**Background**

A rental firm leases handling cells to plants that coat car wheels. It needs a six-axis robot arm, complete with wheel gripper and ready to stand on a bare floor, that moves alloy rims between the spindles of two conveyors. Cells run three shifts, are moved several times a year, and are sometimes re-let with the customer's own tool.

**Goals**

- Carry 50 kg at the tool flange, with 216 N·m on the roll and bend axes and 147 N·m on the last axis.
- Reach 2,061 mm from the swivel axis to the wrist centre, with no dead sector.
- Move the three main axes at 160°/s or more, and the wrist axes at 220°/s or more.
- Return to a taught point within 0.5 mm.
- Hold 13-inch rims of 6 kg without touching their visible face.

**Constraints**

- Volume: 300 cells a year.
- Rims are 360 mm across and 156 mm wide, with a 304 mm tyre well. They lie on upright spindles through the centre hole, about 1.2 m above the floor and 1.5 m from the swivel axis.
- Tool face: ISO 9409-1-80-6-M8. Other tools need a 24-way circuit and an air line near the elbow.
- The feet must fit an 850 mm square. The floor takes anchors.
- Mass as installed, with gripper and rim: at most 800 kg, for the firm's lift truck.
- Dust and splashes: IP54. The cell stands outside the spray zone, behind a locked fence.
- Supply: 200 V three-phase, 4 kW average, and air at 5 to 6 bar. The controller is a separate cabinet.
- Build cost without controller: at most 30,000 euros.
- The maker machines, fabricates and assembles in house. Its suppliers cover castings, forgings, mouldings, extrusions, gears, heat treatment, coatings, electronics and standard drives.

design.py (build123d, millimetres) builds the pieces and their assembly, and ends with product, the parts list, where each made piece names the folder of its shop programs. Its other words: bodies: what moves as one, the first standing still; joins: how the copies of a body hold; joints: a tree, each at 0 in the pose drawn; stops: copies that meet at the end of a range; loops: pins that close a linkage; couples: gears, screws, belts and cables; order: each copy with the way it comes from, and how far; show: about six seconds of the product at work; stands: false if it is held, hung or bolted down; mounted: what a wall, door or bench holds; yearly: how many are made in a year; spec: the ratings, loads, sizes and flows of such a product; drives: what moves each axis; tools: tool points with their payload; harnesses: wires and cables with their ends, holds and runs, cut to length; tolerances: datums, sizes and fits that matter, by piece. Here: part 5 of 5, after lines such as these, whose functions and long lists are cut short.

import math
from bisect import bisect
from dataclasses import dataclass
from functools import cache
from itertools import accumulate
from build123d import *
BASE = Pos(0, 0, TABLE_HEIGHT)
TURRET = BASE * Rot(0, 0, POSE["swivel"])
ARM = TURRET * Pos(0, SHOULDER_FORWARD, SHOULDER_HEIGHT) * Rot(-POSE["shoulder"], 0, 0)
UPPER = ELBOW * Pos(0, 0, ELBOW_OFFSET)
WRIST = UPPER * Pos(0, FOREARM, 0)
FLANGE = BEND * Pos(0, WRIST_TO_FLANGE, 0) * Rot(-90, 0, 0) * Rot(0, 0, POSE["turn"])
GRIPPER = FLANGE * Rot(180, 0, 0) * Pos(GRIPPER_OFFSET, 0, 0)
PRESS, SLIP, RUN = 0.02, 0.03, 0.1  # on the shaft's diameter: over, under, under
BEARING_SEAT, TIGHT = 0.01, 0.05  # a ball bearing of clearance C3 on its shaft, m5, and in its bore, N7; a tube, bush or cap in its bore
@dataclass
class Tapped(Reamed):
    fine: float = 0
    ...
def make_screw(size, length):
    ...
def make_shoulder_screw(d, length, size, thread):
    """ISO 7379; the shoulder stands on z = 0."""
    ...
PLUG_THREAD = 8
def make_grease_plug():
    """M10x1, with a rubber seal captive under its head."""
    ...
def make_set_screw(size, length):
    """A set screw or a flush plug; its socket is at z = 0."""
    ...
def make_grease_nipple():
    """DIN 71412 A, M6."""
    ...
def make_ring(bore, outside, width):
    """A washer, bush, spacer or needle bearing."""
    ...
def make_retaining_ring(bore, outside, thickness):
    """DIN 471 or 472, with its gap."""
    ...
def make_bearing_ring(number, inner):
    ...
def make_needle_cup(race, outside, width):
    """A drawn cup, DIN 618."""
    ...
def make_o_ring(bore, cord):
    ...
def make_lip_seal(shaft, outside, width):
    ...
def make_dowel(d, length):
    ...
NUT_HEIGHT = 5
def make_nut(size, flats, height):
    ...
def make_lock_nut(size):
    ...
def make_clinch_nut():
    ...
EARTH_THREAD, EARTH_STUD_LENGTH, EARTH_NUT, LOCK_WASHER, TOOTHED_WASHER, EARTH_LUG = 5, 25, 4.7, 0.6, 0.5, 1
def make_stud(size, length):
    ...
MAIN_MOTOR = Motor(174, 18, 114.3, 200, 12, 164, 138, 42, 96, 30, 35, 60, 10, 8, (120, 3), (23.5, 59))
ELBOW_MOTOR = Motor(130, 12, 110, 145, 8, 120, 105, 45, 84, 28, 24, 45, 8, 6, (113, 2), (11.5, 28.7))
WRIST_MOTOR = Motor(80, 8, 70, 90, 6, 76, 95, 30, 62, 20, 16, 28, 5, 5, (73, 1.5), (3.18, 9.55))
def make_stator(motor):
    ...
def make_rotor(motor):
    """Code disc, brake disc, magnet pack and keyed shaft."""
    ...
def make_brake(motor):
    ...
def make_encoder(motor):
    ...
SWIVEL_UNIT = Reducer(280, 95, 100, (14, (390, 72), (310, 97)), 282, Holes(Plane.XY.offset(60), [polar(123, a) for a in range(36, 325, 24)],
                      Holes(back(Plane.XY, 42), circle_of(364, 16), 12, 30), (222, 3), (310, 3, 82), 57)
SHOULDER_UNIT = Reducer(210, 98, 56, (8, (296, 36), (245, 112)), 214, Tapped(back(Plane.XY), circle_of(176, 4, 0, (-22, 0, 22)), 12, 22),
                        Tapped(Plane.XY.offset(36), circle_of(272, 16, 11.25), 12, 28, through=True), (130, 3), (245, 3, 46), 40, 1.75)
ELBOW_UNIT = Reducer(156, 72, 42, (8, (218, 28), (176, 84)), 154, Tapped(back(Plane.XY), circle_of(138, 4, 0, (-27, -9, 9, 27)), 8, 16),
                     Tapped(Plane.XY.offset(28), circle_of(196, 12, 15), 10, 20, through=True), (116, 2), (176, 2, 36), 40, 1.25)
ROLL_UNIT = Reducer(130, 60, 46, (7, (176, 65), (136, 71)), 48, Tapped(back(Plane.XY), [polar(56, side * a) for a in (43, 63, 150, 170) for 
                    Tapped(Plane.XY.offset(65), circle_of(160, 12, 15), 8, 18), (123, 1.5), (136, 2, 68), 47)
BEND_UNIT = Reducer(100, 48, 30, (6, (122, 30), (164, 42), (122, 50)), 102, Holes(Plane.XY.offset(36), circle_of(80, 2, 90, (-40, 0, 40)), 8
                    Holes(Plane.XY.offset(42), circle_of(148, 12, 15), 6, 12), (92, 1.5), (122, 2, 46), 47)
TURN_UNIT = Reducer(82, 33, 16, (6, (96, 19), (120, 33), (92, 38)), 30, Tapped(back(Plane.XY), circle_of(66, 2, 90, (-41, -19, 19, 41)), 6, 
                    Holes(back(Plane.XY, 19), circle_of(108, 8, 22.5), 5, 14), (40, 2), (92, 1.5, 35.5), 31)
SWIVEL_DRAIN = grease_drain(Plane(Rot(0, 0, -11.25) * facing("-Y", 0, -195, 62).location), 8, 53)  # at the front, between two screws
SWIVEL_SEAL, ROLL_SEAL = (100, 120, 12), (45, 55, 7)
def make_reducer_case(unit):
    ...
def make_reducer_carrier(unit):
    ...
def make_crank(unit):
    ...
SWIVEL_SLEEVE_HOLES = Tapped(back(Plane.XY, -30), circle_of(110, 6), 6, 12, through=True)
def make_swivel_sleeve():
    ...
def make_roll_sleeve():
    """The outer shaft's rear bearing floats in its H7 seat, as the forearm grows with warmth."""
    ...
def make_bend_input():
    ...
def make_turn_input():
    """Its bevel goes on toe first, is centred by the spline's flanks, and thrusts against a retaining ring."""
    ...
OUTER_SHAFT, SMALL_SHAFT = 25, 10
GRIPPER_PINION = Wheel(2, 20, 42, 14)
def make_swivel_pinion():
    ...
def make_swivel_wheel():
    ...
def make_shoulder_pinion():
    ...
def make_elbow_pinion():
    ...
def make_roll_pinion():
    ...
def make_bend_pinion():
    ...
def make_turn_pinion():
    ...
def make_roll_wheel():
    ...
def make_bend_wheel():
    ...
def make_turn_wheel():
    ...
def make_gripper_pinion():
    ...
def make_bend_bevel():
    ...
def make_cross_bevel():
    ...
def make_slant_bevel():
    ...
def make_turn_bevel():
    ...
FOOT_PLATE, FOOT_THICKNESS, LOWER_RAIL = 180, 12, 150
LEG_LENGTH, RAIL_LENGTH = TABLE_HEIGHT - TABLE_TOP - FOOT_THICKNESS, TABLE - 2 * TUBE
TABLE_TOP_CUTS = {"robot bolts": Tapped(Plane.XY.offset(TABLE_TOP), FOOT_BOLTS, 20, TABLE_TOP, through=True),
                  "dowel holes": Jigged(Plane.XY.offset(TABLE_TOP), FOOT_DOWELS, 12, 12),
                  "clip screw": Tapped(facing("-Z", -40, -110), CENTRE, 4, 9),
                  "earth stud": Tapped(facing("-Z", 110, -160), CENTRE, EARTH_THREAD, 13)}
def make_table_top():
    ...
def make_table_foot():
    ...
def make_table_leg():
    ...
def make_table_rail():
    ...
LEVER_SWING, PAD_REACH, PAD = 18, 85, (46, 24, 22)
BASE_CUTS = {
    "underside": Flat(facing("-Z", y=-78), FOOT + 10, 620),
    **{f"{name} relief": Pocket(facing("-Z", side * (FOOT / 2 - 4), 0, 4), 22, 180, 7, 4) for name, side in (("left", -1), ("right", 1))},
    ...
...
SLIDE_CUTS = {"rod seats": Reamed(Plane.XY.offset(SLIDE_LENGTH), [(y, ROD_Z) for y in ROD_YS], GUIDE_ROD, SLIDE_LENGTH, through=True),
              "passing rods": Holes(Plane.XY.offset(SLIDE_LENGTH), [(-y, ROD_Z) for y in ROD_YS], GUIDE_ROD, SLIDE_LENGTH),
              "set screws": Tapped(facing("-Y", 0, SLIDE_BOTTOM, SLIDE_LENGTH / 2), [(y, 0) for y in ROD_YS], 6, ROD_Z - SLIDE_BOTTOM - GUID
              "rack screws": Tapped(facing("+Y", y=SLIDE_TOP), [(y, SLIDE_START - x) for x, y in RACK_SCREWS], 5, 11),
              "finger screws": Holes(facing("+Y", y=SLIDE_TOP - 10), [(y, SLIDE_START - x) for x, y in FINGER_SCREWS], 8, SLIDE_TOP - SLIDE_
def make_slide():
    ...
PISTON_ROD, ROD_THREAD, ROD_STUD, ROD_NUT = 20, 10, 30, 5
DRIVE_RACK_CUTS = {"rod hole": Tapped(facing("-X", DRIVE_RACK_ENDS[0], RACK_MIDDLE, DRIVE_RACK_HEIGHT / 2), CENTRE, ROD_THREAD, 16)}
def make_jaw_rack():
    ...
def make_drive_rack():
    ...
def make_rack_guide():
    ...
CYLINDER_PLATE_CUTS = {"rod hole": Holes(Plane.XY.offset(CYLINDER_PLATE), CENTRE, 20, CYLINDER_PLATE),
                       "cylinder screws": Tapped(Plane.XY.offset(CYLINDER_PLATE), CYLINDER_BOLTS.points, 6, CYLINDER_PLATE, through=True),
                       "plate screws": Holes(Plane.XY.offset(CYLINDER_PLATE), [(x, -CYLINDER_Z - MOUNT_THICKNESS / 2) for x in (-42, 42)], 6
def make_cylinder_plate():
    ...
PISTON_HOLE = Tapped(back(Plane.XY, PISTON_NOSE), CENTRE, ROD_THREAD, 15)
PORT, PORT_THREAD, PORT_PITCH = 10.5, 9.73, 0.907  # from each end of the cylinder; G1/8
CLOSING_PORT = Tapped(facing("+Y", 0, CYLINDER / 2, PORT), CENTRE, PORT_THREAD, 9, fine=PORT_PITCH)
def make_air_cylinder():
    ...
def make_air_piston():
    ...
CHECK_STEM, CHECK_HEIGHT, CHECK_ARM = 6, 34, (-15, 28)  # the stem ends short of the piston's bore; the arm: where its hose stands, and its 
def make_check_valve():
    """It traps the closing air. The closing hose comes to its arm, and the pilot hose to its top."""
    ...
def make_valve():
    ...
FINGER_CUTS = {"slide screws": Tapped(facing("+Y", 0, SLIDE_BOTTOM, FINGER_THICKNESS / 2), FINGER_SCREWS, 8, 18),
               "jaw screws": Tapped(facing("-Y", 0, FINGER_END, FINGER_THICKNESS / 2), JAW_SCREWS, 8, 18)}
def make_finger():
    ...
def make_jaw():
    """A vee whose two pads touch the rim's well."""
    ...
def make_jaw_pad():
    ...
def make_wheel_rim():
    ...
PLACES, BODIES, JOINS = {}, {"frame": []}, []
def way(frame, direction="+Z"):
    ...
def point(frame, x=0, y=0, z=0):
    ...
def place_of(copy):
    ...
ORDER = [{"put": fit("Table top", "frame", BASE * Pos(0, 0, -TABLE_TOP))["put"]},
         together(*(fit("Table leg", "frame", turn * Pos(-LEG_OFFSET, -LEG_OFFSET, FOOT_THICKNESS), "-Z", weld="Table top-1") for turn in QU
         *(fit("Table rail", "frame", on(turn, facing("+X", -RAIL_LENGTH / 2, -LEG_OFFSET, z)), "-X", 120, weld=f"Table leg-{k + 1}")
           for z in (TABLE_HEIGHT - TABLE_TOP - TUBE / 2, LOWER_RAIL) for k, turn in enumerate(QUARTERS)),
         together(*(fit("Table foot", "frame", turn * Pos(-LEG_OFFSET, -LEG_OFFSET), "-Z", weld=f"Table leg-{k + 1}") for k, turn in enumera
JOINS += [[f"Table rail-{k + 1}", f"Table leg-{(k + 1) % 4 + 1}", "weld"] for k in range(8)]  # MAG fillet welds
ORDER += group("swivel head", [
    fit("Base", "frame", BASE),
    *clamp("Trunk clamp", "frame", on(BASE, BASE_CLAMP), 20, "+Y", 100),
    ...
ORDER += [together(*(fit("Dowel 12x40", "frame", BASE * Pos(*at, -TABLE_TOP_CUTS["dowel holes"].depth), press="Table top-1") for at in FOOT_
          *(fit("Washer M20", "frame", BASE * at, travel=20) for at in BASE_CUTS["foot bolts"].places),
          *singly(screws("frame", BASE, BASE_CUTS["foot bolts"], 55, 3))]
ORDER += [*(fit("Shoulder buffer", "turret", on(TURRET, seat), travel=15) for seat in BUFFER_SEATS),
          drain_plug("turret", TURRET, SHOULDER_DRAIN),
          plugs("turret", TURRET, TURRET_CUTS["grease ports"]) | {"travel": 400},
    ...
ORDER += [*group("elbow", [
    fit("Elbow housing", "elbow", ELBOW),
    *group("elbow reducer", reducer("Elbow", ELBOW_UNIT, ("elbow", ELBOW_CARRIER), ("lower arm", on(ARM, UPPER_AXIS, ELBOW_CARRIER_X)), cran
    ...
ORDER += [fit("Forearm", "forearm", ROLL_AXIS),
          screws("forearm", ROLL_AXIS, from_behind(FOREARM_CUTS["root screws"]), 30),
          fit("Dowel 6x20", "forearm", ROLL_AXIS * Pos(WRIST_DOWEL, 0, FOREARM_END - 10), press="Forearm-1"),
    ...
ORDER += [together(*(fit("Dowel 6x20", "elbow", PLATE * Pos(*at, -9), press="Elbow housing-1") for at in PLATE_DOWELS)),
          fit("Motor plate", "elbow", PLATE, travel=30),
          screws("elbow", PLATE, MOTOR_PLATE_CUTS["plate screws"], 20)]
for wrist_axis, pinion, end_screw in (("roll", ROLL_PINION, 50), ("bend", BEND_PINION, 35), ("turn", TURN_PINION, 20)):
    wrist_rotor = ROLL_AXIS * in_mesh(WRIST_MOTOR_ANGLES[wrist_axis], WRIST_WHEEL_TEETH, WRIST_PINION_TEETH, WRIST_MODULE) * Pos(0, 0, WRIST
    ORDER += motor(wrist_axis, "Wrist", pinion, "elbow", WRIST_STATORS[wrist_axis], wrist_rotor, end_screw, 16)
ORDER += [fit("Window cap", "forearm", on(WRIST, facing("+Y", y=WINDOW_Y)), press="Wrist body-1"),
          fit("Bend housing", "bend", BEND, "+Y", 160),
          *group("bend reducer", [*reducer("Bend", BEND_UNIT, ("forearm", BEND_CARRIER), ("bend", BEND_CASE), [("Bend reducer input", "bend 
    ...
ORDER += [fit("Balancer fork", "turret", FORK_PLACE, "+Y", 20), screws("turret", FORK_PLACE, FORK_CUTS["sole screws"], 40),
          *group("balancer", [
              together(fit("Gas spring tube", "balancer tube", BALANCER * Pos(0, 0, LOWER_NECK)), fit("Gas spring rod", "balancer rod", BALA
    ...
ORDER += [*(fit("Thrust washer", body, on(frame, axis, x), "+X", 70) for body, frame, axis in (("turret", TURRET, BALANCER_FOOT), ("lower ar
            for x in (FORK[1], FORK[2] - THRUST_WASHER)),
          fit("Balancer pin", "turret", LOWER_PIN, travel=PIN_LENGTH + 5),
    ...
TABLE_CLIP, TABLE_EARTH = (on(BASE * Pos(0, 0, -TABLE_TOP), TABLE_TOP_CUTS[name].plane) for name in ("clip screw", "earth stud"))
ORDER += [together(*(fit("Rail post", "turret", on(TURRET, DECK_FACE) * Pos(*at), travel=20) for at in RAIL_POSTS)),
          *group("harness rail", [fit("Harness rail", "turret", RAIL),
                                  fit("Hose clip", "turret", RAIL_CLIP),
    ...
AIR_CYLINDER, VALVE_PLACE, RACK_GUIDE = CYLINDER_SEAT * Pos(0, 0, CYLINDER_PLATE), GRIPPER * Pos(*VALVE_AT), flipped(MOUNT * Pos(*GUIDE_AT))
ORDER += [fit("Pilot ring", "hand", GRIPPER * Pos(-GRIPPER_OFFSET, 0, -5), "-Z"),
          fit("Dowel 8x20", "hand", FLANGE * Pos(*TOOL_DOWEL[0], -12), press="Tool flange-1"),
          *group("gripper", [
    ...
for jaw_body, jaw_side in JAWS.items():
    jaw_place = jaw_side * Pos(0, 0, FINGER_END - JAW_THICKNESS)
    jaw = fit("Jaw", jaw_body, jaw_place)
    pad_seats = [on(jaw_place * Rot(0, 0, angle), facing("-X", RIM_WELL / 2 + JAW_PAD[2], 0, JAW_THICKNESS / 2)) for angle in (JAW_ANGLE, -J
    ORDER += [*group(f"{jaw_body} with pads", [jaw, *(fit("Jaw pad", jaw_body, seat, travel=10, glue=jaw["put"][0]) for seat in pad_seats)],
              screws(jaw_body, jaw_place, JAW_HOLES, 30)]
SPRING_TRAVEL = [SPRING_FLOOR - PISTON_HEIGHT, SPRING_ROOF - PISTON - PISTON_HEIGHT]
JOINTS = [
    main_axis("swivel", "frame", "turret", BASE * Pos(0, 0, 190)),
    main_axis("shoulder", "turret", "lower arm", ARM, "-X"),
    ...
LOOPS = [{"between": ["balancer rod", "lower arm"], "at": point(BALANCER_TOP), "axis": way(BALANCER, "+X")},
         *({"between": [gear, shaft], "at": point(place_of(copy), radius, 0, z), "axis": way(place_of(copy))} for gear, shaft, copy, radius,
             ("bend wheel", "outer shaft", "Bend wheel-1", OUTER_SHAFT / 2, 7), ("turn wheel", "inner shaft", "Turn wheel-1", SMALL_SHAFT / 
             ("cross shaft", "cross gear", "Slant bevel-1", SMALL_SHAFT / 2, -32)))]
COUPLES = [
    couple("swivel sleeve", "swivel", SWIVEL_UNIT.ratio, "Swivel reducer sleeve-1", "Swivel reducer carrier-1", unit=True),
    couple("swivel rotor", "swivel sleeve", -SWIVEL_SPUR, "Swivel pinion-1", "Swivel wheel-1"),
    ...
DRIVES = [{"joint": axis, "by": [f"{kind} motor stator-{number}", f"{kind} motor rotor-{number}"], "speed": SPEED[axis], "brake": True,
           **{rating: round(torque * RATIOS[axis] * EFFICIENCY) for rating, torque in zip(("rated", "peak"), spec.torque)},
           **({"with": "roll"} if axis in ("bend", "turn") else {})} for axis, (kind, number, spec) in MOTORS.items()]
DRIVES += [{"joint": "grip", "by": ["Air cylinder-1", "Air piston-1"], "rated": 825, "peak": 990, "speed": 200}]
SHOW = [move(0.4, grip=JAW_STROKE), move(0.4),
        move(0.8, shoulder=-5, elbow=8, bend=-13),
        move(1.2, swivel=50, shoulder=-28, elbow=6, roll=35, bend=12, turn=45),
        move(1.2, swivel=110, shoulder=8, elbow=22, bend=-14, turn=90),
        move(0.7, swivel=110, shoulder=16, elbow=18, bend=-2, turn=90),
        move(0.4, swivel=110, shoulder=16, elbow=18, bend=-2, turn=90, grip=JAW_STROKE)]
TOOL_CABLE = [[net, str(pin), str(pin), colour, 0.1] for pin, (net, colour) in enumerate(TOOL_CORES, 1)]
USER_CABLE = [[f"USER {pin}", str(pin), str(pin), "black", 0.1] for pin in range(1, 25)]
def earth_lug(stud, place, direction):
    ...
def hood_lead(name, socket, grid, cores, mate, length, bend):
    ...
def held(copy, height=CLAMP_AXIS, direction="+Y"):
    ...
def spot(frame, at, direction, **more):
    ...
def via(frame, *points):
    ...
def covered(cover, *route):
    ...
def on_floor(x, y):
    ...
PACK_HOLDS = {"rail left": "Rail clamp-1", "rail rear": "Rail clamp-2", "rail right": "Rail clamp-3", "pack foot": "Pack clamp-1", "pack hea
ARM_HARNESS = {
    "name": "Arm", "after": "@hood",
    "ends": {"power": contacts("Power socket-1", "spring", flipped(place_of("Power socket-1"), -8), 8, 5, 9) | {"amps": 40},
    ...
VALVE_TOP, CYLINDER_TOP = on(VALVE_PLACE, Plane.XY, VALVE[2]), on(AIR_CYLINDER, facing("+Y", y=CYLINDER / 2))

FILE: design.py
TOOL_HARNESS = {
    "name": "Tool",
    "ends": {"air": on_floor(-26, 800),
             "arm": {"on": "Tool socket-1", "by": "M12 8", "at": point(place_of("Tool socket-1"), z=FITTINGS["Tool socket"][2]), "out": way(place_of("Tool socket-1")),
                     "exit": way(UPPER, "+Y")},
             "valve air": {"on": "Valve-1", "by": "fitting", "at": point(VALVE_PLACE, -VALVE[0] / 2, -9, 14), "out": way(VALVE_PLACE, "-X")},
             "valve": {"on": "Valve-1", "by": "M12 8", "at": point(VALVE_PLACE, -VALVE[0] / 2, 9, 16), "out": way(VALVE_PLACE, "-X")}},
    "holds": {**{name: held(copy, CLAMP_HOSE) for name, copy in PACK_HOLDS.items()},
              **{name: spot(place_of(clip), (CLIP_OFFSET, 0, HOSE / 2 + 2), "+Y", by=clip) for name, clip in (("turret", "Hose clip-1"), ("hood", "Hose clip-2"), ("table", "Hose clip-3"))},
              "forearm": spot(UPPER, (BAND_EYE, BAND_Y, 0), "+Y", by="Hose band-1"), "gripper": spot(GRIPPER, (TIE_X, 0, 8), "+X", tie="Mount plate-1")},
    "runs": [["air", 1230, [-26, 345, 370], "table"],
             ["table", 1810, *via(BASE, (-28, -215, -130), (-30, -225, -450), (-35, -335, -520), (-40, -445, -420), (30, -435, 95), (0, -420, 280)),
              "turret", 430, *via(TURRET, (-5, -262, 345), (-120, -270, 355), (-175, -225, 410)), "rail left", 132, "rail rear", 125, "rail right",
              435, *via(TURRET, (245, -215, 440), (285, -110, 385), (288, -30, 370)), "pack foot", 725, *via(ARM, (275, -140, 10), (265, -39, 113), (262, -20, 288)), "pack head",
              900, *via(ARM, (255, 10, 717), (240, -62, 800)), *via(UPPER, (125, -80, -50), (70, -70, 60), (28, -33, 140)), "hood",
              1130, *via(UPPER, (-62, 100, 156), (-30, 210, 156), (55, 330, 110), (100, 420, -40), (70, 560, -150), (62, 700, -55)), "forearm"],
             ["arm", 1010, *via(UPPER, (125, 230, 90), (110, 330, -10), (85, 410, -180), (65, 570, -240), (70, 700, -70)), "forearm"],
             covered("ties", "forearm", 830, *via(WRIST, (85, -120, 70), (20, 60, 135)), *via(GRIPPER, (-170, 90, 130)), "gripper"), ["gripper", 112, "valve air"], ["gripper", 73, "valve"]],
    "cables": [{"kind": "blue PU hose", "d": HOSE, "from": "air", "to": "valve air"},
               {"kind": "6x0.14 screened torsion robot cable", "d": 5, "from": "arm", "to": "valve", "cores": TOOL_CABLE}],
}


def gripper_line(name, kind, d, length, ends, valve, cylinder, rise, port="Air cylinder-1"):
    """A hose or lead that arches from the valve to the cylinder, or to the check valve on it."""
    feet = point(VALVE_TOP, *valve), point(CYLINDER_TOP, *cylinder)
    return {"name": name, "cables": [{"kind": kind, "d": d, "from": "valve", "to": "cylinder"}], "runs": [["valve", length, (feet[0] + feet[1]) / 2 + way(GRIPPER) * rise, "cylinder"]],
            "ends": {end: {"on": copy, "by": by, "at": at, "out": way(GRIPPER)} for end, copy, by, at in zip(("valve", "cylinder"), ("Valve-1", port), ends, feet)}}


def cabinet_cable(name, connector, x):
    gland = place_of(f"{name} plug-1") * Pos(0, -connector.height / 6, connector.hood + GLAND_LENGTH)
    return {"name": f"{name} cable",
            "ends": {"robot": {"on": f"{name} socket-1", "drawn": f"{name} plug-1", "by": "heavy-duty", "amps": 40, "at": point(gland), "out": way(gland)}, "cabinet": on_floor(x, -900)},
            "runs": [["robot", 1075, [x, -530 - 2 * connector.cable, 680], [x, -540 - 2 * connector.cable, 200], "cabinet"]],
            "cables": [{"kind": f"black ready-made {name.lower()} cable", "d": connector.cable, "from": "robot", "to": "cabinet"}]}


EARTH_LEAD = {"name": "Earth", "wires": [["PE", "cabinet.1", "table.1", "6 mm2 green-yellow"]],
              "ends": {"cabinet": on_floor(110, -900), "table": earth_lug("Earth stud-3", TABLE_EARTH, "-Y")},
              "holds": {"rail": spot(Pos(110, 3 - RAIL_LENGTH / 2), (0, 0, LOWER_RAIL), "+Z", by="glue", on="Table rail-5")},
              "runs": [["cabinet", 780, [110, -300, 20], "rail", 630, [110, -232, 670], "table"]]}
HARNESSES = [hood_lead("User lead", "User socket-1", (5, 5, 2.6), USER_CABLE, "user out", 160, (-62, 150, 88)),
             hood_lead("Tool lead", "Tool socket-1", (4, 2, 2.6), TOOL_CABLE, "tool", 135, (60, 148, 90)),
             ARM_HARNESS, TOOL_HARNESS, EARTH_LEAD, cabinet_cable("Encoder", ENCODER_CONNECTOR, -180), cabinet_cable("Power", POWER_CONNECTOR, -110),
             gripper_line("Closing air", "blue PU hose", 6, 242, ("fitting", "fitting"), (-22, 4), (CHECK_ARM[0], -PORT, CHECK_ARM[1]), 90, "Check valve-1"),
             gripper_line("Pilot air", "blue PU hose", 6, 240, ("fitting", "fitting"), (-8, 0), (0, -PORT, CHECK_HEIGHT), 90, "Check valve-1"),
             gripper_line("Opening air", "blue PU hose", 6, 330, ("fitting", "fitting"), (7, 0), (0, PORT - CYLINDER_LENGTH), 115),
             gripper_line("Switches", "black sensor cable", 3, 225, ("M8 4", "lead"), (22, -8), (22, -45), 85)]

# ---------------------------------------------------------------- pieces
BLUE, BLACK, IVORY, GREY = "#3a3f9e paint", "#1c1c1e paint", "#b9bab0 paint", "#8d8f8c paint"
IRON, CAST_ALUMINIUM, ALUMINIUM = "ductile iron", "aluminium A356", "aluminium 6061-T6"
MILD_STEEL, SHEET_STEEL, C45, SHAFT_STEEL, GEAR_STEEL = "mild steel S235", "steel DC01", "steel C45", "alloy steel 42CrMo4", "case-hardening steel 16MnCr5"
MADE = {
    (MILD_STEEL, IVORY): ["Table top", "Table leg", "Table rail", "Table foot"],
    (IRON, BLUE): ["Base", "Turret", "Lower arm"],
    (CAST_ALUMINIUM, BLUE): ["Elbow housing", "Forearm", "Wrist body", "Bend housing", "Side housing"],
    (ALUMINIUM, BLUE): ["Motor plate", "Grease cover"],
    (C45, BLUE): ["Upper eye", "Lower eye", "Balancer fork"],
    (MILD_STEEL, BLUE): ["Balancer sleeve", "Sleeve cap", "Elbow dog"],
    (SHEET_STEEL, BLUE): ["Box lid"],
    (MILD_STEEL, "zinc steel"): ["Connector panel", "Battery panel"],
    (SHEET_STEEL, BLACK): ["Hood", "Hood back", "Blanking plate"],
    (MILD_STEEL, BLACK): ["Harness rail", "Rail post", "Pack stay"],
    (MILD_STEEL, GREY): ["Pack bracket"],
    (C45, "zinc steel"): ["Stop lever"],
    (C45, "blackened steel"): ["Cable tube", "Tool flange", "Jaw rack", "Drive rack", "Gripper pinion", "Pilot ring"],
    (SHAFT_STEEL, "steel"): ["Outer shaft", "Inner shaft", "Pinion pin"],
    (GEAR_STEEL, "steel"): ["Swivel pinion", "Swivel wheel", "Shoulder pinion", "Elbow pinion", "Roll pinion", "Bend pinion", "Turn pinion", "Roll wheel", "Bend wheel", "Turn wheel",
                            "Bend bevel", "Cross bevel", "Slant bevel", "Turn bevel", "Cross shaft", "Slant shaft", "Balancer pin"],
    (C45, "steel"): ["Cartridge"],
    ("hardened shaft steel", "steel"): ["Guide rod"],
    (ALUMINIUM, "aluminium"): ["Mount plate", "Beam spacer", "Slide", "Cylinder plate", "Finger", "Jaw"],
    ("aluminium 6063-T6", "aluminium"): ["Cross beam"],
    ("acetal (POM)", "#c9c9c2 plastic"): ["Rack guide"],
    ("FR4", "green"): ["Battery board"],
    ("rubber NBR", "black rubber"): ["Panel gasket", "Lid gasket", "Blank gasket", "Jaw pad"],
}
PIECES = {name: {"folder": name.lower().replace(" ", "_"), "material": material, "finish": finish} for (material, finish), names in MADE.items() for name in names}
TAPPED = {"Table top": TABLE_TOP_CUTS, "Base": BASE_CUTS, "Connector panel": CONNECTOR_PANEL_CUTS, "Battery panel": BATTERY_PANEL_CUTS, "Turret": TURRET_CUTS | TURRET_HOLES,
          "Harness rail": RAIL_CUTS, "Pack bracket": PACK_BRACKET_CUTS, "Pack stay": PACK_STAY_CUTS, "Lower arm": ARM_CUTS,
          "Upper eye": eye_cuts(UPPER_NECK) | eye_holes(UPPER_NECK), "Lower eye": eye_cuts(LOWER_NECK) | eye_holes(LOWER_NECK),
          "Balancer fork": FORK_CUTS, "Elbow housing": ELBOW_CUTS | ELBOW_DRAIN, "Motor plate": MOTOR_PLATE_CUTS, "Wrist body": WRIST_BODY_CUTS,
          "Bend housing": BEND_HOUSING_CUTS, "Side housing": SIDE_HOUSING_CUTS, "Grease cover": GREASE_COVER_CUTS, "Tool flange": TOOL_FLANGE_CUTS, "Mount plate": MOUNT_CUTS,
          "Cross beam": BEAM_CUTS, "Slide": SLIDE_CUTS, "Drive rack": DRIVE_RACK_CUTS, "Cylinder plate": CYLINDER_PLATE_CUTS, "Finger": FINGER_CUTS}


def threads_of(*features):
    return [thread for feature in features if isinstance(feature, Tapped) for thread in feature.threads]


def thread(d, pitch, z0, z1, male=True):
    return [{"male": male, "d": d, "pitch": pitch, "from": [0, 0, z0], "to": [0, 0, z1]}]


def bought(name, grams, finish="steel", material="steel", **more):
    return {"bought": name, "grams": grams, "finish": finish, "material": material, **more}


for piece_name, cuts in TAPPED.items():
    PIECES[piece_name]["threads"] = threads_of(*cuts.values())

for kind, spec, rating, masses in (("Main", MAIN_MOTOR, "3.7 kW, top speed 4000 rpm,", (14500, 5800, 3000, 700)), ("Elbow", ELBOW_MOTOR, "1.8 kW, top speed 4000 rpm,", (6300, 2300, 1500, 400)),
                                   ("Wrist", WRIST_MOTOR, "1 kW, top speed 5000 rpm,", (2400, 800, 500, 150))):
    unit_name = f"AC servo motor 200 V {rating} with 24 V brake and absolute encoder"
    PIECES |= {f"{kind} motor stator": bought(unit_name, masses[0], BLACK), f"{kind} motor rotor": bought(unit_name, masses[1], threads=spec.end_hole.threads),
               f"{kind} motor brake": bought(unit_name, masses[2]), f"{kind} motor encoder": bought(unit_name, masses[3], BLACK, "aluminium"),
               f"{kind} motor seal": {"bought": "ORING {}x{}".format(*spec.seal)}}

for axis_name, unit, size, input_part, masses in (("Swivel", SWIVEL_UNIT, "hollow 2500 N m", "sleeve", (28000, 31000, 3000)), ("Shoulder", SHOULDER_UNIT, "3100 N m", "crank", (14000, 21000, 900)),
                                                  ("Elbow", ELBOW_UNIT, "1100 N m", "crank", (5000, 8400, 370)), ("Roll", ROLL_UNIT, "hollow 330 N m, tilting moment 1700 N m,", "sleeve", (5000, 4700, 650)),
                                                  ("Bend", BEND_UNIT, "250 N m", "input", (1900, 2300, 350)), ("Turn", TURN_UNIT, "160 N m", "input", (950, 1200, 120))):
    unit_name = f"cycloidal reducer {size} with main bearings and seal, {unit.ratio}:1"
    PIECES |= {f"{axis_name} reducer case": bought(unit_name, masses[0], BLUE, threads=threads_of(unit.case_holes)),
               f"{axis_name} reducer carrier": bought(unit_name, masses[1], "blackened steel", threads=threads_of(unit.carrier_holes)),
               f"{axis_name} reducer {input_part}": bought(unit_name, masses[2]),
               f"{axis_name} carrier seal": {"bought": "ORING {}x{}".format(*unit.face_seal)},
               f"{axis_name} case seal": {"bought": f"ORING {unit.seal_bore}x{unit.case_seal[1]}"}}

PIECES["Swivel reducer sleeve"]["threads"] = SWIVEL_SLEEVE_HOLES.threads
PIECES["Swivel reducer case"]["threads"] = threads_of(*SWIVEL_DRAIN.values())
GAS_SPRING, AIR_CYLINDER_NAME = "gas spring 9 kN, 230 mm stroke", "compact air cylinder 50 x 50, rod 20 with M10, with two reed switches and a throttle fitting"
PIECES |= {name: {"bought": name.replace("Screw", "ISO4762")} for name in PLACES if name.startswith("Screw")}
PIECES |= {name: {"bought": name.replace("Dowel", "ISO2338")} for name in PLACES if name.startswith("Dowel")}
PIECES |= {f"Bearing {number} {ring}": {"bought": f"BEARING {number}"} for number in ("6800", "6900", "6000", "6805") for ring in ("inner", "outer")}
PIECES |= {f"Lock nut M{size}": bought(f"lock nut M{size}x1.5", size / 2, "nickel", "brass", threads=thread(size, 1.5, 0, NUT_HEIGHT, False)) for size in (16, 20, 40)}
PIECES |= {
    "Bearing 6810 inner": bought("ball bearing 6810-2RS", 20), "Bearing 6810 outer": bought("ball bearing 6810-2RS", 32),
    "Needle bearing HK1210": bought("needle bearing HK1210", 5), "Needle bearing NK30": bought("needle bearing NK30/20", 62),
    "Needle bearing HK1412": bought("needle bearing HK1412", 11), "Needle race IR10": bought("needle bearing inner ring IR 10x14x13", 7),
    "Spacer 10x25": bought("spacer sleeve 10x13x25", 10), "Bore ring 37": bought("snap ring for bores SB 37", 3, "blackened steel", "spring steel", flexible=True),
    "Lip seal 30x40x4": bought("lip seal 30x40x4 NBR", 4, "black rubber", "rubber NBR"), "Thrust washer": bought("bronze thrust washer 30x48x1.5", 14, "bronze", "phosphor bronze"),
    "Grease nipple": bought("grease nipple DIN 71412 A M6", 3, "zinc steel", threads=thread(6, 1, 0, -5.5)),
    "Drain plug": bought("taper plug DIN 906 M10x1", 3, "zinc steel", threads=thread(10, 1, 0, -PLUG_THREAD)),
    "Set screw M6x20": {"bought": "ISO4026 M6x20"}, "Washer M8": {"bought": "ISO7089 M8"}, "Toothed washer M4": bought("serrated lock washer DIN 6798 A 4.3", 0.2),
    "Washer M20": {"bought": "ISO7089 M20"}, "Clinch nut": {"bought": "CLINCH M4"}, "Piston stud": {"bought": "ROD M10x30"}, "Piston nut": {"bought": "ISO4035 M10"},
    "Earth stud": {"bought": "ROD M5x25"}, "Earth nut": {"bought": "ISO4032 M5"}, "Earth lock washer": bought("serrated lock washer DIN 6798 A 5.3", 0.3),
    "Shim 10": bought("shim ring 10x13x1, one of a graded set", 0.4), "Shim 25": bought("shim ring 25x28.5x1, one of a graded set", 1), "Spacer 10": bought("spacer ring 10x13x3", 1.2),
    "Bore ring 22": bought("circlip DIN 472 22x1", 1.1, "blackened steel", "spring steel", flexible=True),
    "Retaining ring 12": bought("circlip DIN 471 12x1", 0.5, "blackened steel", "spring steel", flexible=True),
    "Retaining ring 10": bought("circlip DIN 471 10x1", 0.4, "blackened steel", "spring steel", flexible=True),
    "Retaining ring 25": bought("circlip DIN 471 25x1.2", 2, "blackened steel", "spring steel", flexible=True),
    "Lip seal 75x90x8": bought("lip seal 75x90x8 NBR", 30, "black rubber", "rubber NBR"), "Lip seal 25x37x7": bought("lip seal 25x37x7 NBR", 7, "black rubber", "rubber NBR"),
    "Lip seal 100x120x12": bought("lip seal 100x120x12 NBR", 80, "black rubber", "rubber NBR"), "Lip seal 45x55x7": bought("lip seal 45x55x7 NBR", 11, "black rubber", "rubber NBR"),
    "Window cap": bought("sealing cap 52x7 NBR", 18, "black rubber", "rubber NBR"),
    "Tube bushing": bought("cable protection bushing 67x40", 60, "black plastic", "PA6"),
    "Tube boot": bought("moulded cable boot NBR, for an 88 mm collar", 40, "black rubber", "rubber NBR"),
    "Stop pad": bought("polyurethane buffer pad 46x24x22", 30, "black rubber", "TPU"), "Elbow pad": bought("polyurethane buffer pad 24x16x5", 2.3, "black rubber", "TPU"),
    "Shoulder buffer": bought("polyurethane buffer 40x12 with M8 stud", 40, "black rubber", "TPU", threads=thread(8, 1.25, 0, -BUFFER_STUD)),
    "Hood seal": bought("self-adhesive EPDM foam strip, cut to length", 6, "black rubber", "foam"),
    "Grease plug": bought("screw plug M10x1 with captive NBR seal", 7, "zinc steel", threads=thread(10, 1, 0, -PLUG_THREAD)),
    "Lever screw": bought("shoulder screw ISO 7379 16x25 M12", 85, "zinc steel", threads=thread(12, 1.75, 0, -18)),
    "Board spacer": bought("nylon spacer 3.2x6x7", 0.2, "white plastic", "PA6"),
    "Gas spring tube": bought(GAS_SPRING, 5600, BLUE, threads=thread(STUD, 1.5, 0, -STUD_LENGTH)),
    "Gas spring rod": bought(GAS_SPRING, 2800, "chrome", threads=thread(STUD, 1.5, 0, -STUD_LENGTH - SLEEVE_CAP)),
    "Encoder socket": bought("heavy-duty connector 42-way 10 A with gasket", 160, GREY, "aluminium"), "Encoder plug": bought("heavy-duty connector 42-way 10 A with gasket", 220, "aluminium", "aluminium"),
    "Power socket": bought("heavy-duty connector 40-way 40 A with gasket", 420, GREY, "aluminium"), "Power plug": bought("heavy-duty connector 40-way 40 A with gasket", 640, "aluminium", "aluminium"),
    "User socket": bought("round socket 24-way with cap", 60, "black plastic", "aluminium", threads=thread(20, 1.5, 0, -BULKHEAD_THREAD)),
    "Tool socket": bought("M12 panel socket 8-way", 30, "nickel", "brass", threads=thread(20, 1.5, 0, -BULKHEAD_THREAD)),
    "Air port": bought("bulkhead push-in fitting 8 mm with blanking plug", 45, "nickel", "brass", threads=thread(16, 1.5, 0, -BULKHEAD_THREAD)),
    "Pack gland": bought("split conduit gland M40x1.5", 60, "grey plastic", "PA6", threads=thread(40, 1.5, 0, -BULKHEAD_THREAD)),
    "Motor gland": bought("split cable gland M40x1.5", 48, "grey plastic", "PA6", threads=thread(40, 1.5, 0, -BULKHEAD_THREAD)),
    **{name: bought(f"hinged harness clamp {bore} mm with hose clip", 40, "black plastic", "PA6") for name, bore in CLAMPS.items()},
    "Hose clip": bought("P-clip 10 mm", 2, "black plastic", "PA6"),
    "Hose band": bought("band clamp 104 mm with cable loop", 30, "steel", "stainless steel 304", flexible=True),
    "Air cylinder": bought(AIR_CYLINDER_NAME, 560, "aluminium", "aluminium", threads=CLOSING_PORT.threads),
    "Check valve": bought("pilot-operated check valve G1/8 with throttle and vent button", 45, "nickel", "brass", threads=thread(PORT_THREAD, PORT_PITCH, 0, -CHECK_STEM)),
    "Air piston": bought(AIR_CYLINDER_NAME, 250, "chrome", threads=PISTON_HOLE.threads),
    "Valve": bought("solenoid valve 5/2 bistable 24 V 1 W with sensor inputs and a double push-in on its opening port", 140, GREY, "aluminium"),
    "Rod bush": bought("PTFE-lined wrapped bush 16x18x15", 6), "Pinion bush": bought("PTFE-lined wrapped bush 12x14x20", 6),
    "Beam cap": bought("profile end cap 60x60", 16, "black plastic", "PA6"),
    "Wheel rim": bought("13 inch alloy wheel rim", 6000, "#2a2a2c paint", "aluminium", prop=True),
}


# Each dowelled pair is lined up and screwed together bare, and its dowel holes get their last cut through both pieces; the two stay a pair.
TOLERANCES = {"together": [["Table top", "Base"], ["Elbow housing", "Motor plate"], ["Bend housing", "Side housing"]]}


def placed(piece, shape):
    return [place * shape for place in PLACES[piece]]


if __name__ == "__main__":
    assembly = Compound(children=[
        *placed("Table top", make_table_top()),  # Table top
        *placed("Table leg", make_table_leg()),  # Table leg
        *placed("Table rail", make_table_rail()),  # Table rail
        *placed("Table foot", make_table_foot()),  # Table foot
        *placed("Base", make_base()),  # Base
        *placed("Trunk clamp", make_clamp(CLAMPS["Trunk clamp"])),  # Trunk clamp
        *placed("Screw M5x20", make_screw(5, 20)),  # Screw M5x20
        *placed("Stop pad", make_stop_pad()),  # Stop pad
        *placed("Stop lever", make_stop_lever()),  # Stop lever
        *placed("Lever screw", make_shoulder_screw(16, 25, 12, 18)),  # Lever screw
        *placed("Swivel reducer case", make_reducer_case(SWIVEL_UNIT)),  # Swivel reducer case
        *placed("Swivel reducer carrier", make_reducer_carrier(SWIVEL_UNIT)),  # Swivel reducer carrier
        *placed("Swivel reducer sleeve", make_swivel_sleeve()),  # Swivel reducer sleeve
        *placed("Swivel carrier seal", make_o_ring(*SWIVEL_UNIT.face_seal)),  # Swivel carrier seal
        *placed("Swivel case seal", make_o_ring(SWIVEL_UNIT.seal_bore, SWIVEL_UNIT.case_seal[1])),  # Swivel case seal
        *placed("Lip seal 75x90x8", make_lip_seal(75, 90, 8)),  # Lip seal 75x90x8
        *placed("Lip seal 100x120x12", make_lip_seal(*SWIVEL_SEAL)),  # Lip seal 100x120x12
        *placed("Swivel wheel", make_swivel_wheel()),  # Swivel wheel
        *placed("Screw M6x30", make_screw(6, 30)),  # Screw M6x30
        *placed("Screw M12x50", make_screw(12, 50)),  # Screw M12x50
        *placed("Turret", make_turret()),  # Turret
        *placed("Screw M12x80", make_screw(12, 80)),  # Screw M12x80
        *placed("Cable tube", make_cable_tube()),  # Cable tube
        *placed("Tube bushing", make_tube_bushing()),  # Tube bushing
        *placed("Tube boot", make_tube_boot()),  # Tube boot
        *placed("Dowel 12x40", make_dowel(12, 40)),  # Dowel 12x40
        *placed("Washer M20", make_ring(21, 37, 3)),  # Washer M20
        *placed("Drain plug", make_set_screw(10, PLUG_THREAD)),  # Drain plug
        *placed("Shoulder buffer", make_buffer()),  # Shoulder buffer
        *placed("Screw M20x55", make_screw(20, 55)),  # Screw M20x55
        *placed("Main motor stator", make_stator(MAIN_MOTOR)),  # Main motor stator
        *placed("Main motor brake", make_brake(MAIN_MOTOR)),  # Main motor brake
        *placed("Main motor encoder", make_encoder(MAIN_MOTOR)),  # Main motor encoder
        *placed("Main motor rotor", make_rotor(MAIN_MOTOR)),  # Main motor rotor
        *placed("Main motor seal", make_o_ring(*MAIN_MOTOR.seal)),  # Main motor seal
        *placed("Swivel pinion", make_swivel_pinion()),  # Swivel pinion
        *placed("Screw M8x70", make_screw(8, 70)),  # Screw M8x70
        *placed("Screw M8x65", make_screw(8, 65)),  # Screw M8x65
        *placed("Screw M12x35", make_screw(12, 35)),  # Screw M12x35
        *placed("Shoulder reducer case", make_reducer_case(SHOULDER_UNIT)),  # Shoulder reducer case
        *placed("Shoulder reducer carrier", make_reducer_carrier(SHOULDER_UNIT)),  # Shoulder reducer carrier
        *placed("Shoulder reducer crank", make_crank(SHOULDER_UNIT)),  # Shoulder reducer crank
        *placed("Shoulder carrier seal", make_o_ring(*SHOULDER_UNIT.face_seal)),  # Shoulder carrier seal
        *placed("Shoulder case seal", make_o_ring(SHOULDER_UNIT.seal_bore, SHOULDER_UNIT.case_seal[1])),  # Shoulder case seal
        *placed("Shoulder pinion", make_shoulder_pinion()),  # Shoulder pinion
        *placed("Screw M8x100", make_screw(8, 100)),  # Screw M8x100
        *placed("Lower arm", make_lower_arm()),  # Lower arm
        *placed("Screw M12x110", make_screw(12, 110)),  # Screw M12x110
        *placed("Grease plug", make_grease_plug()),  # Grease plug
        *placed("Elbow pad", make_elbow_pad()),  # Elbow pad
        *placed("Washer M8", make_ring(8.4, 16, 1.6)),  # Washer M8
        *placed("Elbow housing", make_elbow_housing()),  # Elbow housing
        *placed("Elbow reducer case", make_reducer_case(ELBOW_UNIT)),  # Elbow reducer case
        *placed("Elbow reducer carrier", make_reducer_carrier(ELBOW_UNIT)),  # Elbow reducer carrier
        *placed("Elbow reducer crank", make_crank(ELBOW_UNIT)),  # Elbow reducer crank
        *placed("Elbow carrier seal", make_o_ring(*ELBOW_UNIT.face_seal)),  # Elbow carrier seal
        *placed("Elbow case seal", make_o_ring(ELBOW_UNIT.seal_bore, ELBOW_UNIT.case_seal[1])),  # Elbow case seal
        *placed("Screw M8x30", make_screw(8, 30)),  # Screw M8x30
        *placed("Screw M8x16", make_screw(8, 16)),  # Screw M8x16
        *placed("Elbow motor stator", make_stator(ELBOW_MOTOR)),  # Elbow motor stator
        *placed("Elbow motor brake", make_brake(ELBOW_MOTOR)),  # Elbow motor brake
        *placed("Elbow motor encoder", make_encoder(ELBOW_MOTOR)),  # Elbow motor encoder
        *placed("Elbow motor rotor", make_rotor(ELBOW_MOTOR)),  # Elbow motor rotor
        *placed("Elbow motor seal", make_o_ring(*ELBOW_MOTOR.seal)),  # Elbow motor seal
        *placed("Elbow pinion", make_elbow_pinion()),  # Elbow pinion
        *placed("Screw M6x80", make_screw(6, 80)),  # Screw M6x80
        *placed("Screw M8x25", make_screw(8, 25)),  # Screw M8x25
        *placed("Roll reducer case", make_reducer_case(ROLL_UNIT)),  # Roll reducer case
        *placed("Roll reducer carrier", make_reducer_carrier(ROLL_UNIT)),  # Roll reducer carrier
        *placed("Roll reducer sleeve", make_roll_sleeve()),  # Roll reducer sleeve
        *placed("Roll carrier seal", make_o_ring(*ROLL_UNIT.face_seal)),  # Roll carrier seal
        *placed("Roll case seal", make_o_ring(ROLL_UNIT.seal_bore, ROLL_UNIT.case_seal[1])),  # Roll case seal
        *placed("Lip seal 25x37x7", make_lip_seal(25, 37, 7)),  # Lip seal 25x37x7
        *placed("Lip seal 45x55x7", make_lip_seal(*ROLL_SEAL)),  # Lip seal 45x55x7
        *placed("Roll wheel", make_roll_wheel()),  # Roll wheel
        *placed("Elbow dog", make_elbow_dog()),  # Elbow dog
        *placed("Screw M10x80", make_screw(10, 80)),  # Screw M10x80
        *placed("Forearm", make_forearm()),  # Forearm
        *placed("Wrist body", make_wrist_body()),  # Wrist body
        *placed("Outer shaft", make_outer_shaft()),  # Outer shaft
        *placed("Bearing 6805 inner", make_bearing_ring("6805", inner=True)),  # Bearing 6805 inner
        *placed("Bearing 6805 outer", make_bearing_ring("6805", inner=False)),  # Bearing 6805 outer
        *placed("Shim 25", make_ring(25 + RUN, 28.5, SHIM)),  # Shim 25
        *placed("Bend bevel", make_bend_bevel()),  # Bend bevel
        *placed("Inner shaft", make_inner_shaft()),  # Inner shaft
        *placed("Bearing 6800 inner", make_bearing_ring("6800", inner=True)),  # Bearing 6800 inner
        *placed("Bearing 6800 outer", make_bearing_ring("6800", inner=False)),  # Bearing 6800 outer
        *placed("Spacer 10x25", make_ring(10 + RUN, 13, INNER_SPACER)),  # Spacer 10x25
        *placed("Needle race IR10", make_ring(SMALL_SHAFT, INNER_CUP[0], INNER_RACE)),  # Needle race IR10
        *placed("Needle bearing HK1412", make_needle_cup(*INNER_CUP)),  # Needle bearing HK1412
        *placed("Bore ring 37", make_retaining_ring(*NECK_CLIP)),  # Bore ring 37
        *placed("Shim 10", make_ring(10 + RUN, 13, SHIM)),  # Shim 10
        *placed("Cross bevel", make_cross_bevel()),  # Cross bevel
        *placed("Bend wheel", make_bend_wheel()),  # Bend wheel
        *placed("Retaining ring 25", make_retaining_ring(*CLIPS[25])),  # Retaining ring 25
        *placed("Turn wheel", make_turn_wheel()),  # Turn wheel
        *placed("Retaining ring 10", make_retaining_ring(*CLIPS[10])),  # Retaining ring 10
        *placed("Dowel 6x20", make_dowel(6, 20)),  # Dowel 6x20
        *placed("Motor plate", make_motor_plate()),  # Motor plate
        *placed("Screw M6x20", make_screw(6, 20)),  # Screw M6x20
        *placed("Wrist motor stator", make_stator(WRIST_MOTOR)),  # Wrist motor stator
        *placed("Wrist motor brake", make_brake(WRIST_MOTOR)),  # Wrist motor brake
        *placed("Wrist motor encoder", make_encoder(WRIST_MOTOR)),  # Wrist motor encoder
        *placed("Wrist motor rotor", make_rotor(WRIST_MOTOR)),  # Wrist motor rotor
        *placed("Wrist motor seal", make_o_ring(*WRIST_MOTOR.seal)),  # Wrist motor seal
        *placed("Roll pinion", make_roll_pinion()),  # Roll pinion
        *placed("Screw M5x50", make_screw(5, 50)),  # Screw M5x50
        *placed("Screw M6x16", make_screw(6, 16)),  # Screw M6x16
        *placed("Bend pinion", make_bend_pinion()),  # Bend pinion
        *placed("Screw M5x35", make_screw(5, 35)),  # Screw M5x35
        *placed("Turn pinion", make_turn_pinion()),  # Turn pinion
        *placed("Window cap", make_window_cap()),  # Window cap
        *placed("Bend housing", make_bend_housing()),  # Bend housing
        *placed("Bend reducer case", make_reducer_case(BEND_UNIT)),  # Bend reducer case
        *placed("Bend reducer carrier", make_reducer_carrier(BEND_UNIT)),  # Bend reducer carrier
        *placed("Bend reducer input", make_bend_input()),  # Bend reducer input
        *placed("Bend carrier seal", make_o_ring(*BEND_UNIT.face_seal)),  # Bend carrier seal
        *placed("Bend case seal", make_o_ring(BEND_UNIT.seal_bore, BEND_UNIT.case_seal[1])),  # Bend case seal
        *placed("Screw M8x50", make_screw(8, 50)),  # Screw M8x50
        *placed("Grease cover", make_grease_cover()),  # Grease cover
        *placed("Cross shaft", make_cross_shaft()),  # Cross shaft
        *placed("Bearing 6900 inner", make_bearing_ring("6900", inner=True)),  # Bearing 6900 inner
        *placed("Bearing 6900 outer", make_bearing_ring("6900", inner=False)),  # Bearing 6900 outer
        *placed("Bearing 6000 inner", make_bearing_ring("6000", inner=True)),  # Bearing 6000 inner
        *placed("Bearing 6000 outer", make_bearing_ring("6000", inner=False)),  # Bearing 6000 outer
        *placed("Cartridge", make_cartridge()),  # Cartridge
        *placed("Screw M4x20", make_screw(4, 20)),  # Screw M4x20
        *placed("Bearing 6810 inner", make_bearing_ring("6810", inner=True)),  # Bearing 6810 inner
        *placed("Bearing 6810 outer", make_bearing_ring("6810", inner=False)),  # Bearing 6810 outer
        *placed("Slant bevel", make_slant_bevel()),  # Slant bevel
        *placed("Turn reducer case", make_reducer_case(TURN_UNIT)),  # Turn reducer case
        *placed("Turn reducer carrier", make_reducer_carrier(TURN_UNIT)),  # Turn reducer carrier
        *placed("Turn reducer input", make_turn_input()),  # Turn reducer input
        *placed("Turn carrier seal", make_o_ring(*TURN_UNIT.face_seal)),  # Turn carrier seal
        *placed("Turn case seal", make_o_ring(TURN_UNIT.seal_bore, TURN_UNIT.case_seal[1])),  # Turn case seal
        *placed("Turn bevel", make_turn_bevel()),  # Turn bevel
        *placed("Screw M5x25", make_screw(5, 25)),  # Screw M5x25
        *placed("Side housing", make_side_housing()),  # Side housing
        *placed("Slant shaft", make_slant_shaft()),  # Slant shaft
        *placed("Needle bearing HK1210", make_needle_cup(*NEEDLE_CUP)),  # Needle bearing HK1210
        *placed("Bore ring 22", make_retaining_ring(*BORE_CLIP)),  # Bore ring 22
        *placed("Spacer 10", make_ring(10 + RUN, 13, SLANT_SPACER)),  # Spacer 10
        *placed("Dowel 4x12", make_dowel(4, 12)),  # Dowel 4x12
        *placed("Screw M4x16", make_screw(4, 16)),  # Screw M4x16
        *placed("Tool flange", make_tool_flange()),  # Tool flange
        *placed("Screw M6x25", make_screw(6, 25)),  # Screw M6x25
        *placed("Balancer fork", make_balancer_fork()),  # Balancer fork
        *placed("Screw M12x40", make_screw(12, 40)),  # Screw M12x40
        *placed("Gas spring tube", make_gas_spring_tube()),  # Gas spring tube
        *placed("Gas spring rod", make_gas_spring_rod()),  # Gas spring rod
        *placed("Sleeve cap", make_sleeve_cap()),  # Sleeve cap
        *placed("Balancer sleeve", make_balancer_sleeve()),  # Balancer sleeve
        *placed("Lower eye", make_lower_eye()),  # Lower eye
        *placed("Upper eye", make_upper_eye()),  # Upper eye
        *placed("Needle bearing NK30", make_ring(PIN, EYE_BORE, NEEDLE_WIDTH)),  # Needle bearing NK30
        *placed("Lip seal 30x40x4", make_lip_seal(PIN - SLIP, EYE_BORE, EYE_SEAL)),  # Lip seal 30x40x4
        *placed("Grease nipple", make_grease_nipple()),  # Grease nipple
        *placed("Set screw M6x20", make_set_screw(6, 20)),  # Set screw M6x20
        *placed("Thrust washer", make_ring(PIN + RUN, 48, THRUST_WASHER)),  # Thrust washer
        *placed("Balancer pin", make_balancer_pin()),  # Balancer pin
        *placed("Screw M12x120", make_screw(12, 120)),  # Screw M12x120
        *placed("Pack stay", make_pack_stay()),  # Pack stay
        *placed("Screw M12x130", make_screw(12, 130)),  # Screw M12x130
        *placed("Rail post", make_rail_post()),  # Rail post
        *placed("Harness rail", make_harness_rail()),  # Harness rail
        *placed("Hose clip", make_hose_clip()),  # Hose clip
        *placed("Screw M4x8", make_screw(4, 8)),  # Screw M4x8
        *placed("Screw M12x150", make_screw(12, 150)),  # Screw M12x150
        *placed("Screw M5x16", make_screw(5, 16)),  # Screw M5x16
        *placed("Rail clamp", make_clamp(CLAMPS["Rail clamp"])),  # Rail clamp
        *placed("Pack bracket", make_pack_bracket()),  # Pack bracket
        *placed("Screw M12x25", make_screw(12, 25)),  # Screw M12x25
        *placed("Pack clamp", make_clamp(CLAMPS["Pack clamp"])),  # Pack clamp
        *placed("Hood", make_hood()),  # Hood
        *placed("Clinch nut", make_clinch_nut()),  # Clinch nut
        *placed("Pack gland", make_bulkhead(*FITTINGS["Pack gland"])),  # Pack gland
        *placed("Lock nut M40", make_lock_nut(40)),  # Lock nut M40
        *placed("Tool socket", make_bulkhead(*FITTINGS["Tool socket"])),  # Tool socket
        *placed("Lock nut M20", make_lock_nut(20)),  # Lock nut M20
        *placed("Motor gland", make_bulkhead(*FITTINGS["Motor gland"])),  # Motor gland
        *placed("User socket", make_bulkhead(*FITTINGS["User socket"])),  # User socket
        *placed("Air port", make_bulkhead(*FITTINGS["Air port"])),  # Air port
        *placed("Lock nut M16", make_lock_nut(16)),  # Lock nut M16
        *placed("Panel gasket", make_panel_gasket()),  # Panel gasket

        *placed("Connector panel", make_connector_panel()),  # Connector panel
        *placed("Encoder socket", make_panel_socket(ENCODER_CONNECTOR)),  # Encoder socket
        *placed("Power socket", make_panel_socket(POWER_CONNECTOR)),  # Power socket
        *placed("Blank gasket", make_blank_gasket()),  # Blank gasket
        *placed("Blanking plate", make_blanking_plate()),  # Blanking plate
        *placed("Screw M4x10", make_screw(4, 10)),  # Screw M4x10
        *placed("Screw M5x12", make_screw(5, 12)),  # Screw M5x12
        *placed("Battery panel", make_battery_panel()),  # Battery panel
        *placed("Board spacer", make_ring(3.2, 6, BOARD_SPACER)),  # Board spacer
        *placed("Battery board", make_battery_board()),  # Battery board
        *placed("Screw M3x12", make_screw(3, 12)),  # Screw M3x12
        *placed("Lid gasket", make_lid_gasket()),  # Lid gasket
        *placed("Box lid", make_box_lid()),  # Box lid
        *placed("Hood back", make_hood_back()),  # Hood back
        *placed("Hood seal", make_hood_seal()),  # Hood seal
        *placed("Toothed washer M4", make_ring(4.3, 8, TOOTHED_WASHER)),  # Toothed washer M4
        *placed("Earth stud", make_stud(EARTH_THREAD, EARTH_STUD_LENGTH)),  # Earth stud
        *placed("Earth lock washer", make_ring(5.3, 10, LOCK_WASHER)),  # Earth lock washer
        *placed("Earth nut", make_nut(EARTH_THREAD, 8, EARTH_NUT)),  # Earth nut
        *placed("Hose band", make_hose_band()),  # Hose band
        *placed("Encoder plug", make_panel_plug(ENCODER_CONNECTOR)),  # Encoder plug
        *placed("Power plug", make_panel_plug(POWER_CONNECTOR)),  # Power plug
        *placed("Pilot ring", make_pilot_ring()),  # Pilot ring
        *placed("Dowel 8x20", make_dowel(8, 20)),  # Dowel 8x20
        *placed("Mount plate", make_mount_plate()),  # Mount plate
        *placed("Rack guide", make_rack_guide()),  # Rack guide
        *placed("Screw M5x30", make_screw(5, 30)),  # Screw M5x30
        *placed("Cylinder plate", make_cylinder_plate()),  # Cylinder plate
        *placed("Air cylinder", make_air_cylinder()),  # Air cylinder
        *placed("Air piston", make_air_piston()),  # Air piston
        *placed("Check valve", make_check_valve()),  # Check valve
        *placed("Screw M6x90", make_screw(6, 90)),  # Screw M6x90
        *placed("Piston stud", make_stud(ROD_THREAD, ROD_STUD)),  # Piston stud
        *placed("Piston nut", make_nut(ROD_THREAD, 16, ROD_NUT)),  # Piston nut
        *placed("Drive rack", make_drive_rack()),  # Drive rack
        *placed("Gripper pinion", make_gripper_pinion()),  # Gripper pinion
        *placed("Pinion bush", make_ring(PINION_PIN, GRIPPER_PINION.bore + TIGHT, PINION_BUSH_LENGTH)),  # Pinion bush
        *placed("Pinion pin", make_pinion_pin()),  # Pinion pin
        *placed("Retaining ring 12", make_retaining_ring(*CLIPS[12])),  # Retaining ring 12
        *placed("Beam spacer", make_beam_spacer()),  # Beam spacer
        *placed("Cross beam", make_cross_beam()),  # Cross beam
        *placed("Guide rod", make_guide_rod()),  # Guide rod
        *placed("Slide", make_slide()),  # Slide
        *placed("Rod bush", make_ring(GUIDE_ROD + SLIP, BUSH + TIGHT, BUSH_LENGTH)),  # Rod bush
        *placed("Finger", make_finger()),  # Finger
        *placed("Screw M8x55", make_screw(8, 55)),  # Screw M8x55
        *placed("Jaw rack", make_jaw_rack()),  # Jaw rack
        *placed("Beam cap", make_beam_cap()),  # Beam cap
        *placed("Valve", make_valve()),  # Valve
        *placed("Wheel rim", make_wheel_rim()),  # Wheel rim
        *placed("Jaw", make_jaw()),  # Jaw
        *placed("Jaw pad", make_jaw_pad()),  # Jaw pad
    ])

product = {
    "name": "Six-axis wheel handling robot, 50 kg",
    "yearly": 300,
    "pieces": PIECES,
    "bodies": BODIES,
    "joins": JOINS,
    "joints": JOINTS,
    "stops": [{"joint": "stop lever", "at": -LEVER_SWING, "between": ["Stop lever-1", "Stop pad-1"]},
              {"joint": "stop lever", "at": LEVER_SWING, "between": ["Stop lever-1", "Stop pad-2"]},
              *({"joint": "balancer rod", "at": end, "between": ["Gas spring rod-1", "Gas spring tube-1"]} for end in SPRING_TRAVEL),
              {"joint": "grip", "at": 0, "between": ["Jaw pad-1", "Wheel rim-1"]},
              {"joint": "grip", "at": JAW_STROKE, "between": ["Air piston-1", "Air cylinder-1"]}],
    "loops": LOOPS,
    "couples": COUPLES,
    "drives": DRIVES,
    "tools": [{"on": "Tool flange-1", "at": point(FLANGE), "payload_kg": 50}],
    "harnesses": HARNESSES,
    "tolerances": TOLERANCES,
    "order": ORDER,
    "show": SHOW,
    "stands": False,
    "mounted": [f"Table foot-{k + 1}" for k in range(4)],  # four M16 floor anchors in each
    "spec": {"grams": 550000 + 155000 + 10000 + 6000,
             "volts": 200, "watts": 4000, "ip": 54,
             "mates": [["Tool flange-1", "PCD 80"]],
             "loads": [{"joint": "roll", "newton_metres": 216}, {"joint": "bend", "newton_metres": 216}, {"joint": "turn", "newton_metres": 147}]},
}
